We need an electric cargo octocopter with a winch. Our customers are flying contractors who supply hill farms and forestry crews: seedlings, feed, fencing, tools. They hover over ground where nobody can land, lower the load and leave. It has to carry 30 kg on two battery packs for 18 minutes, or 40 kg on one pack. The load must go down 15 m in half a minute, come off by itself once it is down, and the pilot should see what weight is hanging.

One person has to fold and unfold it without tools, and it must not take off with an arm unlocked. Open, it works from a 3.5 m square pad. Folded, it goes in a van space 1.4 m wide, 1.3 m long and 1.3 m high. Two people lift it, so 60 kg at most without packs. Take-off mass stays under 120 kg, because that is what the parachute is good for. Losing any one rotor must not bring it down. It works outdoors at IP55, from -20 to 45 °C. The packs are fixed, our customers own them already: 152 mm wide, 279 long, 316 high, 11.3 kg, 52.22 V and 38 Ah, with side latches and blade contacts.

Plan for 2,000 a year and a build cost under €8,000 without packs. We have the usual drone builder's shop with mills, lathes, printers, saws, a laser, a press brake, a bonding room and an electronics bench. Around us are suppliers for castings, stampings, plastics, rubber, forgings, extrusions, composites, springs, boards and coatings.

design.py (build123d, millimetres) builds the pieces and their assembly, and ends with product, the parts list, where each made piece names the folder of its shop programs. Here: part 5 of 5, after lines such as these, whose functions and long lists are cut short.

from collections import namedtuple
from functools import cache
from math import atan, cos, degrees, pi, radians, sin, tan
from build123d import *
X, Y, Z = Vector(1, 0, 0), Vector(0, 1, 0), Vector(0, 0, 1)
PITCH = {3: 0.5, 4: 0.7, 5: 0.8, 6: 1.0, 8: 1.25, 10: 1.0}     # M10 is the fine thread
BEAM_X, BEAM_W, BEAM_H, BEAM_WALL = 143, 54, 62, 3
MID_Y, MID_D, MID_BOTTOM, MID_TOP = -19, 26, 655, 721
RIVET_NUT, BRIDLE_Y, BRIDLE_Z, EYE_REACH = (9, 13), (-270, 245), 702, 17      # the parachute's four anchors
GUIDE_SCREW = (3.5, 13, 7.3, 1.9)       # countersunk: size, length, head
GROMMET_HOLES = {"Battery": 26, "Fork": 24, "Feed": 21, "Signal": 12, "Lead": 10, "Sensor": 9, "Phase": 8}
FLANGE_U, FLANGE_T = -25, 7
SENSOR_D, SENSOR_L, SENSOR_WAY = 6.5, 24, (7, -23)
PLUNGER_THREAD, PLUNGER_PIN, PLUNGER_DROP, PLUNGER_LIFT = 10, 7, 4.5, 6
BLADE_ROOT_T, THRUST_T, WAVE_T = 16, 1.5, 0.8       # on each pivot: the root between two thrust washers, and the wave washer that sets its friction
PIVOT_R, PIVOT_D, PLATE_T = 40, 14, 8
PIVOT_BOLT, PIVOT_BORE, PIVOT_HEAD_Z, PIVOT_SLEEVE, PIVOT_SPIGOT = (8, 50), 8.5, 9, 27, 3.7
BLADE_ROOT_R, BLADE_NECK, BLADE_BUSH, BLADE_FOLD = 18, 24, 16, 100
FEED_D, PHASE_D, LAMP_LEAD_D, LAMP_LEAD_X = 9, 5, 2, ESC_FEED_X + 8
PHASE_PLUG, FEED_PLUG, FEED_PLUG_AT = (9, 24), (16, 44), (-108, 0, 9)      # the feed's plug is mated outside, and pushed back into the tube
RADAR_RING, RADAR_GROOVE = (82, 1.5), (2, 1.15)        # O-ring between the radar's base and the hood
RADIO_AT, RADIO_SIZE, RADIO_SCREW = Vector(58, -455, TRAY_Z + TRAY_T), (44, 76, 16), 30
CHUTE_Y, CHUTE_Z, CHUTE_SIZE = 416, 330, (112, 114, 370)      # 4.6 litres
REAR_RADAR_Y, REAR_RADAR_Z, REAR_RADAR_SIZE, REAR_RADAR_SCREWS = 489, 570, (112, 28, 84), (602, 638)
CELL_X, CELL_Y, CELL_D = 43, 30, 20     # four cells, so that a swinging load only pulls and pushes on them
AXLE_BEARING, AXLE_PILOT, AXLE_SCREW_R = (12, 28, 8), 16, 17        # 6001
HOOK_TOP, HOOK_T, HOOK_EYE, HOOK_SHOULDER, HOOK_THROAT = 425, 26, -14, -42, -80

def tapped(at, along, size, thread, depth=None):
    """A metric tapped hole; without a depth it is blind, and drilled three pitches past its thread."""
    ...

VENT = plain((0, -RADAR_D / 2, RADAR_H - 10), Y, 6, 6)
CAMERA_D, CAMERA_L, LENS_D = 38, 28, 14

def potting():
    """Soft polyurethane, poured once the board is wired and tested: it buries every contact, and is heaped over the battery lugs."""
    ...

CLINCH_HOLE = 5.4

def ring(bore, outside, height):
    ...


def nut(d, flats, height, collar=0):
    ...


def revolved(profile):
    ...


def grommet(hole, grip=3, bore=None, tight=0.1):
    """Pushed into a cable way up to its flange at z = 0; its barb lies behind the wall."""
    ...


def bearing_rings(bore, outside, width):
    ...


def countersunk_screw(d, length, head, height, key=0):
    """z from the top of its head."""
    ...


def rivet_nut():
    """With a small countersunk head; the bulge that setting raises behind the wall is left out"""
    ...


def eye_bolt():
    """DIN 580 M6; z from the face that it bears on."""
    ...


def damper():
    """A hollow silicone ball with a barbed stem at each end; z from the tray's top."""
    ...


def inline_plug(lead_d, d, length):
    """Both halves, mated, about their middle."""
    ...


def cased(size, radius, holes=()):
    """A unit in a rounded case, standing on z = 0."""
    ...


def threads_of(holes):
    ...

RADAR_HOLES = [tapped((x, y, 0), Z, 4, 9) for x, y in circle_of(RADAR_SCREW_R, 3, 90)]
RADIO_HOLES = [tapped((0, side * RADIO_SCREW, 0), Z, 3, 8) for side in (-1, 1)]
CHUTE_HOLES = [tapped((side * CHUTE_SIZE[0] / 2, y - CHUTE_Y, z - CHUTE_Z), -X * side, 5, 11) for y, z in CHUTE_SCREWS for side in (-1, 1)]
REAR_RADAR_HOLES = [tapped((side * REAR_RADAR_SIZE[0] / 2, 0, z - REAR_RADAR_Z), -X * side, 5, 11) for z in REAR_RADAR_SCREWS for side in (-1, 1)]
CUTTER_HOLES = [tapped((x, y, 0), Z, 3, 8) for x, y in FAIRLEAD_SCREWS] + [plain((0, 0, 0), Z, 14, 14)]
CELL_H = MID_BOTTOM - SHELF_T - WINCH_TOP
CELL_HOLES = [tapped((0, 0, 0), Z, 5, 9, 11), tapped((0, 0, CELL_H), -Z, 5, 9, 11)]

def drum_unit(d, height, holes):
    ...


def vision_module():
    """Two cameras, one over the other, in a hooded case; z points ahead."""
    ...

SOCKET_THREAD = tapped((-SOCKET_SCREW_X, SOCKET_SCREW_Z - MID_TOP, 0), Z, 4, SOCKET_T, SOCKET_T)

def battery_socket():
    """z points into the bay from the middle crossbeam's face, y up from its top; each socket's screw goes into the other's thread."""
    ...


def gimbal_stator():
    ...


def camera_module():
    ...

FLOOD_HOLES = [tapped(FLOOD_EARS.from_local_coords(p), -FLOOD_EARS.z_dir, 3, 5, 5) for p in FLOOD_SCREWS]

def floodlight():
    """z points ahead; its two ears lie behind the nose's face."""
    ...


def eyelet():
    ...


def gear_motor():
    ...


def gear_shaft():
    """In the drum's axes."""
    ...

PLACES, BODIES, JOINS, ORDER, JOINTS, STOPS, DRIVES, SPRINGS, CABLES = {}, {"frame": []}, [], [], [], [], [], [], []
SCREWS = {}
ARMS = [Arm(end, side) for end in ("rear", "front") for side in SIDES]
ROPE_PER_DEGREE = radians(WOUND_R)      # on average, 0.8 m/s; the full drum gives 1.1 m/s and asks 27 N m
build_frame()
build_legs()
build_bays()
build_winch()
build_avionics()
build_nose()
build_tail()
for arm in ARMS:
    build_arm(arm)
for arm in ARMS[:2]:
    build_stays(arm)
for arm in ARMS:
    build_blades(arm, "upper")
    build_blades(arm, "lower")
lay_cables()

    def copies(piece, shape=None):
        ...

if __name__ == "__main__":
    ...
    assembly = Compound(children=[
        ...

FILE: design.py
        *copies("Blade wave washer", ring(PIVOT_D + 0.3, 22, WAVE_T)),  # Blade wave washer
        *copies("Pivot sleeve", ring(PIVOT_BORE, PIVOT_D - 0.02, PIVOT_SLEEVE)),  # Pivot sleeve
        *copies("Blade bush", ring(PIVOT_D + 0.02, BLADE_BUSH + 0.06, BLADE_ROOT_T - 1)),  # Blade bush
        *copies("Blade lock nut", nut(8, 13, 6.8, 2.4)),  # Blade lock nut
        *copies("Lock nut", nut(5, 8, 4.7, 1.5)),  # Lock nut
        *copies("Keeper nut", nut(6, 10, 5.2, 1.8)),  # Keeper nut
        *copies("Clinch nut", revolved([(2, -0.9), (CLINCH_HOLE / 2, -0.9), (CLINCH_HOLE / 2, 0), (3.95, 0), (3.95, 2), (2, 2)])),  # Clinch nut
        *copies("Rivet nut", rivet_nut()),  # Rivet nut
        *copies("Bridle eye", eye_bolt()),  # Bridle eye
        *copies("Gimbal nut", nut(3, 5.5, 2.4, 1.6)),  # Gimbal nut
        *copies("Potting", potting()),  # Potting
        *copies("Controller damper", damper()),  # Controller damper
        *copies("Phase plug", inline_plug(PHASE_D, *PHASE_PLUG)),  # Phase plug
        *copies("Feed plug", inline_plug(FEED_D, *FEED_PLUG)),  # Feed plug
        *copies("Grommet 26", grommet(GROMMET_HOLES["Battery"])),  # Grommet 26
        *copies("Grommet 21", grommet(GROMMET_HOLES["Feed"])),  # Grommet 21
        *copies("Grommet 12", grommet(GROMMET_HOLES["Signal"])),  # Grommet 12
        *copies("Grommet 10", grommet(GROMMET_HOLES["Lead"])),  # Grommet 10
        *copies("Grommet 24", grommet(GROMMET_HOLES["Fork"], FLANGE_T + BEAM_WALL)),  # Grommet 24
        *copies("Grommet 9", grommet(GROMMET_HOLES["Sensor"], 7.5)),  # Grommet 9
        *copies("Grommet 8", grommet(GROMMET_HOLES["Phase"], 2.4, PHASE_D - 0.4, 0.25)),  # Grommet 8
        *copies("Blanking plug", revolved([(0, -4), (0.7, -4), (LAMP_LEAD_D / 2, -3), (LAMP_LEAD_D / 2, 0), (2, 0), (2, 1), (0, 1)])),  # Blanking plug
        *copies("Battery socket", battery_socket()),  # Battery socket
        *copies("Guide screw", countersunk_screw(*GUIDE_SCREW)),  # Guide screw
        *copies("Cell screw, thread lock", countersunk_screw(5, 12, 11.2, 3.1, 3)),  # Cell screw, thread lock
        *copies("Radio module", cased(RADIO_SIZE, 3, RADIO_HOLES)),  # Radio module
        *copies("RTK antenna", drum_unit(24, 44, [])),  # RTK antenna
        *copies("Whip antenna", revolved([(0, -90), (2.6, -90), (3.2, -88), (3.6, -14), (5.5, -12), (5.5, 0), (3, 0), (3, 8), (0, 8)])),  # Whip antenna
        *copies("Antenna nut", nut(6, 10, 3.2)),  # Antenna nut
        *copies("Vision module", vision_module()),  # Vision module
        *copies("Front radar", drum_unit(84, 150, RADAR_HOLES)),  # Front radar
        *copies("Rear radar", cased(REAR_RADAR_SIZE, 6, REAR_RADAR_HOLES)),  # Rear radar
        *copies("Radar seal", Torus(sum(RADAR_RING) / 2, RADAR_RING[1] / 2)),  # Radar seal
        *copies("Vent plug", revolved([(0, -4), (VENT.d / 2 - 0.3, -4), (VENT.d / 2 + 0.5, -2.8), (VENT.d / 2 + 0.5, -2.5), (VENT.d / 2 + 0.15, -2.5), (VENT.d / 2 + 0.15, 0), (5, 0), (5, 1.2), (0, 2)])),  # Vent plug
        *copies("Gimbal stator", gimbal_stator()),  # Gimbal stator
        *copies("Gimbal rotor", ring(8, CAMERA_D, 4)),  # Gimbal rotor
        *copies("Pilot camera", camera_module()),  # Pilot camera
        *copies("Floodlight", floodlight()),  # Floodlight
        *copies("Parachute", cased(CHUTE_SIZE, 12, CHUTE_HOLES)),  # Parachute
        *copies("Winch gear motor", gear_motor()),  # Winch gear motor
        *copies("Winch gear motor shaft", gear_shaft()),  # Winch gear motor shaft
        *copies("Drum bearing inner ring", bearing_rings(*AXLE_BEARING)[0]),  # Drum bearing inner ring
        *copies("Drum bearing outer ring", bearing_rings(*AXLE_BEARING)[1]),  # Drum bearing outer ring
        *copies("Load cell", drum_unit(CELL_D, CELL_H, CELL_HOLES)),  # Load cell
        *copies("Rope eyelet", eyelet()),  # Rope eyelet
        *copies("Dock sensor", drum_unit(SENSOR_D, SENSOR_L, [])),  # Dock sensor
        *copies("Rope cutter", cased((36, 22, 14), 2, CUTTER_HOLES)),  # Rope cutter
        *copies("M3x8 screw, thread lock"),  # M3x8 screw, thread lock
        *copies("M3x8 screw, nylon patch"),  # M3x8 screw, nylon patch
        *copies("M3x10 screw, for a lock nut"),  # M3x10 screw, for a lock nut
        *copies("M3x10 screw, thread lock, sealed head"),  # M3x10 screw, thread lock, sealed head
        *copies("M3x12 screw, thread lock"),  # M3x12 screw, thread lock
        *copies("M4x10 screw, thread lock"),  # M4x10 screw, thread lock
        *copies("M4x12 screw, nylon patch"),  # M4x12 screw, nylon patch
        *copies("M5x10 screw, thread lock"),  # M5x10 screw, thread lock
        *copies("M5x12 screw, thread lock"),  # M5x12 screw, thread lock
        *copies("M5x16 screw, thread lock"),  # M5x16 screw, thread lock
        *copies("M4x35 screw, thread lock"),  # M4x35 screw, thread lock
        *copies("M5x50 screw, thread lock"),  # M5x50 screw, thread lock
        *copies("M6x14 screw, thread lock"),  # M6x14 screw, thread lock
        *copies("M6x16 screw, thread lock"),  # M6x16 screw, thread lock
        *copies("M6x20 screw, thread lock"),  # M6x20 screw, thread lock
        *copies("M6x30 screw, thread lock"),  # M6x30 screw, thread lock
        *copies("M6x70 screw, thread lock"),  # M6x70 screw, thread lock
        *copies("M6x80 screw, thread lock"),  # M6x80 screw, thread lock
        *copies("M8x16 screw, thread lock"),  # M8x16 screw, thread lock
        *copies("M8x50 screw, for a lock nut"),  # M8x50 screw, for a lock nut
        *copies("Tapping screw 2.9x9.5"),  # Tapping screw 2.9x9.5
        *copies("Tapping screw 2.9x16"),  # Tapping screw 2.9x16
        *copies("Tapping screw 3.5x9.5"),  # Tapping screw 3.5x9.5
        *copies("Tapping screw 3.5x13"),  # Tapping screw 3.5x13
        *copies("Tapping screw 4.2x9.5"),  # Tapping screw 4.2x9.5
        *copies("Tapping screw 4.2x19"),  # Tapping screw 4.2x19
    ])

    def made(name, material, finish):
        return {name: {"folder": name.lower().replace(" ", "_"), "material": material, "finish": finish}}

    def bought(name, what, finish=None, grams=None, **more):
        return {name: {"bought": what, **({"finish": finish} if finish else {}), **({"grams": grams} if grams else {}), **more}}

    A380, A6061, A6063, A5052, A7075 = (f"aluminium {grade}" for grade in ("A380", "6061-T6", "6063-T6", "5052-H32", "7075-T6"))
    NYLON, BLACK, GREY = "PA6-GF30", "black plastic", "#b4b6b9"
    spinning = {d["joint"]: 1080 for d in DRIVES if d["joint"].endswith("rotor")}
    product = {
        "name": "Coaxial cargo octocopter drone with winch",
        "yearly": 2000,
        "pieces": {
            **made("Left side beam", A6061, GREY + " paint"),
            **made("Right side beam", A6061, GREY + " paint"),
            **made("Front crossbeam", A6061, "black paint"),
            **made("Rear crossbeam", A6061, "#77797c paint"),
            **made("Middle crossbeam", A6061, "#3a3b3d paint"),
            **made("Crush sleeve", A6061, "aluminium"),
            **made("Joint nut plate", "stainless steel 304", "stainless steel"),
            **made("Leg nut plate", A6061, "aluminium"),
            **made("Beam plug", "ASA", GREY + " plastic"),
            **made("Battery seat", NYLON, "#6d7074 plastic"),
            **made("Battery cleat", "zinc", "brass"),
            **made("Grip pad", "rubber EPDM", "#3a3b3d rubber"),
            **made("Battery guide", NYLON, "#55575a plastic"),
            **made("Pack shelf", A5052, "black paint"),
            **made("Front fork", A380, "black paint"),
            **made("Left rear fork", A380, "black paint"),
            **made("Right rear fork", A380, "black paint"),
            **made("Arm root", A380, "black paint"),
            **made("Fold pin", "stainless steel 303", "stainless steel"),
            **made("Gate", A7075, "black paint"),
            **made("Gate pad", "rubber EPDM", "black rubber"),
            **made("Safety catch", A380, "#e2661c paint"),
            **made("Catch spring", "stainless steel 304", "stainless steel"),
            **made("Motor mount", A6061, "black paint"),
            **made("Lamp housing", NYLON, BLACK),
            **made("Mount cap", NYLON, BLACK),
            **made("Motor base", A380, "#9a9c9f paint"),
            **made("Motor bell", A380, "#9a9c9f paint"),
            **made("Motor shroud", NYLON, "#8e9093 plastic"),
            **made("Motor shaft", "stainless steel 303", "stainless steel"),
            **made("Rotor hub", A7075, "black paint"),
            **made("Clamp plate", A7075, "black paint"),
            **made("ESC case", A380, "#8e9093 paint"),
            **made("ESC board", "FR4", "green plastic"),
            **made("Thermal pad", "silicone", "grey rubber"),
            **made("ESC guard", NYLON, BLACK),
            **made("ESC seal", "rubber EPDM", "black rubber"),
            **made("Left stay bracket", A5052, "black paint"),
            **made("Right stay bracket", A5052, "black paint"),
            **made("Stay lug", A380, "black paint"),
            **made("Stay eye", NYLON, BLACK),
            **made("Leg socket", A380, "black paint"),
            **made("Landing hoop", A6061, "black paint"),
            **made("Cross brace", A6061, "black paint"),
            **made("Brace clamp A", NYLON, BLACK),
            **made("Brace clamp B", NYLON, BLACK),
            **made("Foot", "rubber EPDM", "black rubber"),
            **made("Nose hood", "ASA", GREY + " plastic"),
            **made("Nose chin", "ASA", "#8e9093 plastic"),
            **made("Radar base", "ASA", "#55575a plastic"),
            **made("Radome", "ASA", "#55575a plastic"),
            **made("Mast base", "ASA", BLACK),
            **made("Mast cap", "ASA", BLACK),
            **made("Camera housing", "ASA", BLACK),
            **made("Avionics tray", A380, "aluminium"),
            **made("Flight controller case", A380, "aluminium"),
            **made("Controller gasket", "foam", "black rubber"),
            **made("Controller lid", A5052, "aluminium"),
            **made("Potting tray", NYLON + " V0", BLACK),
            **made("Cable entry", "rubber EPDM", "black rubber"),
            **made("Flight controller board", "FR4", "green plastic"),
            **made("Distribution board", "FR4", "green plastic"),
            **made("Tail bracket", A5052, "black paint"),
            **made("Tail cover", "ASA", GREY + " plastic"),
            **made("Motor cheek", A5052, "black paint"),
            **made("Axle cheek", A5052, "black paint"),
            **made("Guide bridge", A5052, "black paint"),
            **made("Winch drum", A6061, "black paint"),
            **made("Drum axle", "stainless steel 303", "stainless steel"),
            **made("Fairlead", NYLON, BLACK),
            **made("Cargo hook", "alloy steel 42CrMo4", "#d4560f paint"),
            **made("Counterweight", "zinc", "#46474a paint"),
            **bought("Front arm tube", "carbon fibre tube 52 x 48 x 682", "#202122 plastic", 330, material="carbon fibre"),
            **bought("Rear arm tube", "carbon fibre tube 52 x 48 x 762", "#202122 plastic", 370, material="carbon fibre"),
            **bought("Blade CCW", "carbon fibre folding propeller blade, 50 inch, anticlockwise, 2500 rpm, root 16 thick with a 16 bore", "#303133 plastic", 190, material="carbon fibre"),
            **bought("Blade CW", "carbon fibre folding propeller blade, 50 inch, clockwise, 2500 rpm, root 16 thick with a 16 bore", "#303133 plastic", 190, material="carbon fibre"),
            **bought("Short stay tube", "carbon fibre tube 16 x 14", "#202122 plastic", 58, material="carbon fibre"),
            **bought("Long stay tube", "carbon fibre tube 16 x 14", "#202122 plastic", 66, material="carbon fibre"),
            **bought("Detent pin", "ball detent pin 6 x 25", "blackened steel", 8),
            **bought("Fold bush", "flanged bronze bush ISO 3547 12 x 14 x 15", "bronze", 8, material="phosphor bronze"),
            **bought("E-clip", "DIN6799 9", "stainless steel"),
            **bought("Gate pin", "coiled spring pin ISO 8750 6 x 30", "stainless steel", 4, material="stainless steel 304"),
            **bought("Catch pin", "coiled spring pin ISO 8750 4 x 30", "stainless steel", 2, material="stainless steel 304"),
            **bought("Root dowel", "coiled spring pin ISO 8750 5 x 55", "stainless steel", 5, material="stainless steel 304"),
            **bought("Mount dowel", "coiled spring pin ISO 8750 6 x 80", "stainless steel", 11, material="stainless steel 304"),
            **bought("Hook pin", "coiled spring pin ISO 8750 6 x 40", "stainless steel", 5, material="stainless steel 304"),
            **bought("Gate screw, nylon patch", "ISO4026 M8x16", "stainless steel"),
            **bought("Lock sensor", "inductive proximity sensor 6.5 x 24, 12 V, PNP normally open, 2 mm on all metals", "blackened steel", 6),
            **bought("Stow plunger", "mini index plunger M10 x 1, sprung pin 7, stroke 6", "blackened steel", 5, threads=[{"male": True, "d": PLUNGER_THREAD, "pitch": 1, "from": [0, 0, 0], "to": [0, 0, -6]}]),
            **bought("Stow plunger pin", "mini index plunger M10 x 1, sprung pin 7, stroke 6", BLACK, 9),
            **bought("Fork dowel", "light slotted spring pin ISO 13337 8 x 10", "stainless steel", 1.3, material="stainless steel 304"),
            **bought("Navigation lamp", "LED lamp 5 mm, 12 V 0.3 W, with leads", "clear", 0.4),
            **bought("Motor stator", "frameless brushless outrunner motor 10033, 48 rpm/V, 52 V 4000 W, sensorless", "copper", 660),
            **bought("Motor magnet ring", "frameless brushless outrunner motor 10033, 48 rpm/V, 52 V 4000 W, sensorless", "blackened steel", 320),
            **bought("Small bearing inner ring", "BEARING 6002"),
            **bought("Small bearing outer ring", "BEARING 6002"),
            **bought("Large bearing inner ring", "BEARING 6003"),
            **bought("Large bearing outer ring", "BEARING 6003"),
            **bought("Preload washer", "bearing preload wave washer 26.5 x 31.5", "stainless steel", 1),
            **bought("Circlip", "retaining clip for a 35 bore, DIN 472 35 x 1.5", "blackened steel", 3, material="spring steel", flexible=True),
            **bought("Shaft washer", "large washer ISO 7093 M8", "stainless steel", 6),
            **bought("Blade washer", "PTFE-faced bronze thrust washer ISO 6525 14 x 26 x 1.5", "bronze", 4, material="phosphor bronze"),
            **bought("Blade wave washer", "wave spring washer 14.3 x 22, 2 high when free, 300 N at 0.8", "stainless steel", 1),
            **bought("Pivot sleeve", "hardened and ground stainless distance sleeve 8.5 x 14 x 27", "stainless steel", 20, material="stainless steel 420"),
            **bought("Blade bush", "plain bronze bush ISO 3547 14 x 16 x 15", "bronze", 6, material="phosphor bronze"),
            **bought("Blade lock nut", "ISO7040 M8", "stainless steel"),
            **bought("Lock nut", "ISO7040 M5"),
            **bought("Keeper nut", "ISO7040 M6"),
            **bought("Clinch nut", "CLINCH M4"),
            **bought("Rivet nut", "knurled rivet nut M6 x 13 with a small countersunk head", "stainless steel", 3.5, threads=threads_of([tapped((0, 0, 0), -Z, 6, RIVET_NUT[1])])),
            **bought("Bridle eye", "eye bolt DIN 580 M6", "blackened steel", 25, threads=[{"male": True, "d": 6, "pitch": 1, "from": [0, 0, 0], "to": [0, 0, -13]}]),
            **bought("Gimbal nut", "ISO10511 M3"),
            **bought("Potting", "two-part soft polyurethane potting resin V0", "grey rubber", 200, material="TPU"),
            **bought("Controller damper", "push-in silicone damper ball for 5 mm holes, 0.5 N/mm", "black rubber", 0.7, material="silicone"),
            **bought("Phase plug", "sealed bullet plug and socket 5.5 mm, 100 A", "#a9abae rubber", 5),
            **bought("Feed plug", "sealed keyed inline plug and socket, 2 poles 80 A and 4 signals", BLACK, 20),
            **bought("Grommet 26", "push-in rubber grommet for a 26 mm hole", "black rubber", 1, material="rubber EPDM"),
            **bought("Grommet 21", "push-in rubber grommet for a 21 mm hole", "black rubber", 0.8, material="rubber EPDM"),
            **bought("Grommet 12", "push-in rubber grommet for a 12 mm hole", "black rubber", 0.4, material="rubber EPDM"),
            **bought("Grommet 10", "push-in rubber grommet for a 10 mm hole", "black rubber", 0.3, material="rubber EPDM"),
            **bought("Grommet 24", "rubber sleeve grommet for a 24 mm hole, grip 10", "black rubber", 1.5, material="rubber EPDM"),
            **bought("Grommet 9", "rubber sleeve grommet for a 9 mm hole, grip 7.5", "black rubber", 0.5, material="rubber EPDM"),
            **bought("Grommet 8", "sealing grommet for an 8 mm hole and a 5 mm lead", "black rubber", 0.3, material="rubber EPDM"),
            **bought("Blanking plug", "blanking plug for a 2 mm cable seal", "white plastic", 0.1, material="PA6"),
            **bought("Battery socket", "sealed battery socket connector for a 14S 52.22 V 38 Ah pack, 300 A lasting and 530 A for 10 s, with CAN contacts", BLACK, 160, threads=threads_of([SOCKET_THREAD])),
            **bought("Guide screw", "countersunk tapping screw ISO 7050 ST3.5 x 13", "stainless steel", 0.8, threads=[{"male": True, "d": 3.5, "pitch": -1.3, "from": [0, 0, -2], "to": [0, 0, -13]}]),
            **bought("Cell screw, thread lock", "ISO10642 M5x12", "stainless steel"),
            **bought("Radio module", "radio link, RTK and transponder receiver module 12 V 8 W", "aluminium", 90, threads=threads_of(RADIO_HOLES)),
            **bought("RTK antenna", "helical RTK GNSS antenna", BLACK, 20),
            **bought("Whip antenna", "whip antenna 2.4 and 5.8 GHz, M6 stud", BLACK, 12, threads=[{"male": True, "d": 6, "pitch": 1, "from": [0, 0, 0], "to": [0, 0, 8]}]),
            **bought("Antenna nut", "ISO4035 M6"),
            **bought("Vision module", "stereo vision camera module 5 V 2 W", "#2a2b2d plastic", 55),
            **bought("Front radar", "phased array millimetre wave radar module 18 to 60 V 15 W", "grey plastic", 480, threads=threads_of(RADAR_HOLES)),
            **bought("Rear radar", "millimetre wave radar module 18 to 60 V 8 W", "#55575a plastic", 260, threads=threads_of(REAR_RADAR_HOLES)),
            **bought("Radar seal", "ORING 82x1.5"),
            **bought("Vent plug", "barbed rubber breather vent plug 6 mm", "black rubber", 1, material="rubber EPDM"),
            **bought("Gimbal stator", "gimbal motor 4210 with encoder and driver, 12 V 3 W", "aluminium", 50),
            **bought("Gimbal rotor", "gimbal motor 4210 with encoder and driver, 12 V 3 W", "blackened steel", 15),
            **bought("Pilot camera", "FPV camera module 5 V 1 W", "#15161a plastic", 14),
            **bought("Floodlight", "LED floodlight module 12 V 5 W", "#26272a plastic", 35, threads=threads_of(FLOOD_HOLES)),
            **bought("Parachute", "parachute canister for 120 kg, 4.6 litres, with its own cell and trigger", "#55575a plastic", 3100, threads=threads_of(CHUTE_HOLES)),
            **bought("Winch gear motor", "brushless gear motor 52 V 500 W, planetary gearbox 25:1, 50 N m peak, with encoder, driver and a brake that holds 75 N m at the output", "blackened steel", 1350),
            **bought("Winch gear motor shaft", "brushless gear motor 52 V 500 W, planetary gearbox 25:1, 50 N m peak, with encoder, driver and a brake that holds 75 N m at the output", "steel", 90),
            **bought("Drum bearing inner ring", "BEARING 6001"),
            **bought("Drum bearing outer ring", "BEARING 6001"),
            **bought("Load cell", "tension and compression load cell 100 kg, M5", "stainless steel", 35, threads=threads_of(CELL_HOLES)),
            **bought("Rope eyelet", "polished ceramic eyelet 7 x 12 x 5", "#d9d4c7 plastic", 1.2),
            **bought("Dock sensor", "inductive proximity sensor 6.5 x 24, 12 V, PNP normally closed, 2 mm on all metals", "blackened steel", 6),
            **bought("Rope cutter", "hot-wire rope cutter 12 V 30 W with thermal fuse", BLACK, 25, threads=threads_of(CUTTER_HOLES)),
            **{name: {"bought": f"ISO4762 M{d}x{length}" if d in PITCH else f"TAPPING {d}x{length}", "finish": "stainless steel"} for name, (d, length) in SCREWS.items()}},
        "bodies": BODIES,
        "joins": JOINS,
        "joints": JOINTS,
        "stops": STOPS,
        "couples": [{"follows": "rope", "drive": "winch", "ratio": ROPE_PER_DEGREE, "drum": "Winch drum-1"}],
        "springs": SPRINGS,
        "drives": DRIVES,
        "tools": [{"on": "Cargo hook-1", "at": (0, MID_Y, HOOK_TOP + HOOK_THROAT - 15), "payload_kg": 40}],
        "carries": [{"on": ["Cargo hook-1"], "newtons": 400}],
        "balances": True,
        # Rails: 52.22 V, 250 A in hover and 530 A for seconds, from the two battery sockets to the distribution board; three times 12 V, 1 A from its converters;
        # 5 V and 3.3 V made on each board. The packs, which are not drawn, hold the main fuses, the precharge and the switch that stops one charging the other
        # Each pack reports its charge, cells, current and temperature, and takes its commands, by a 3 mm CAN lead from its socket.
        # Each rotor: own 80 A fuse and speed controller (31 A in hover, 77 A peak), fed by a 9 mm cable with two 6 mm2 ETFE cores, CAN and an enable line,
        # with a sealed plug in the arm; three phase leads, each with a plug; sensorless, no brake.
        # Each feed has its own CAN and enable drivers on the distribution board, and the winch and each pack their own CAN driver; a driver lets go of a line that sticks.
        # Two bus cables, each with CAN and an enable line, join that board to the flight controller; either can command all eight rotors.
        # Winch: driver, encoder and brake output in the gear motor, fed 52 V 10 A (fused 15 A) and CAN by a 6 mm cable; load cells, dock sensor and rope cutter hang on that driver.
        # Radars (52 V, fused 2 A), gimbal, floodlight and the eight lock sensors (12 V), and the parachute's trigger: from the distribution board's plugs.
        # An arm reads as locked only while both of its sensors drive their line high: a broken lead or a dead rail reads as open.
        # Vision modules and radio: from the flight controller; antennas and the pilot camera's video: coax to the radio. Navigation lamps: 12 V from the front upper controllers.
        # Stop: the flight controller drops the enable line in both bus cables, which cuts the eight rotors and the winch, before the parachute fires. There are no fans.
        # The winch's rope and the parachute's four bridle cords stand in this list too
        "cables": CABLES,
        "order": ORDER,
        "show": [{"move": {**spinning, "camera tilt": 80}, "seconds": 2, "steady": True},
                 {"move": {**{j: 2 * a for j, a in spinning.items()}, "winch": 400}, "seconds": 2, "steady": True},
                 {"move": {**{j: 3 * a for j, a in spinning.items()}, "winch": 0, "camera tilt": 0}, "seconds": 2, "steady": True}],
        # IP55: the controllers are sealed, the distribution board is potted, and the hood sheds rain and drains.
        "spec": {"grams": 47000, "volts": 52.22, "watts": 13000, "ip": 55, "celsius": [-20, 45], "use": "outdoor", "rpm": 2500, "size": [None, None, 947], "run_hours": 0.3,
                 "loads": [{"on": f"Motor mount-{k + 1}", "newtons": 470, "way": [0, 0, 1], "at": tuple(ARMS[k].tip.position)} for k in (0, 2)]},     # both rotors at full speed
    }
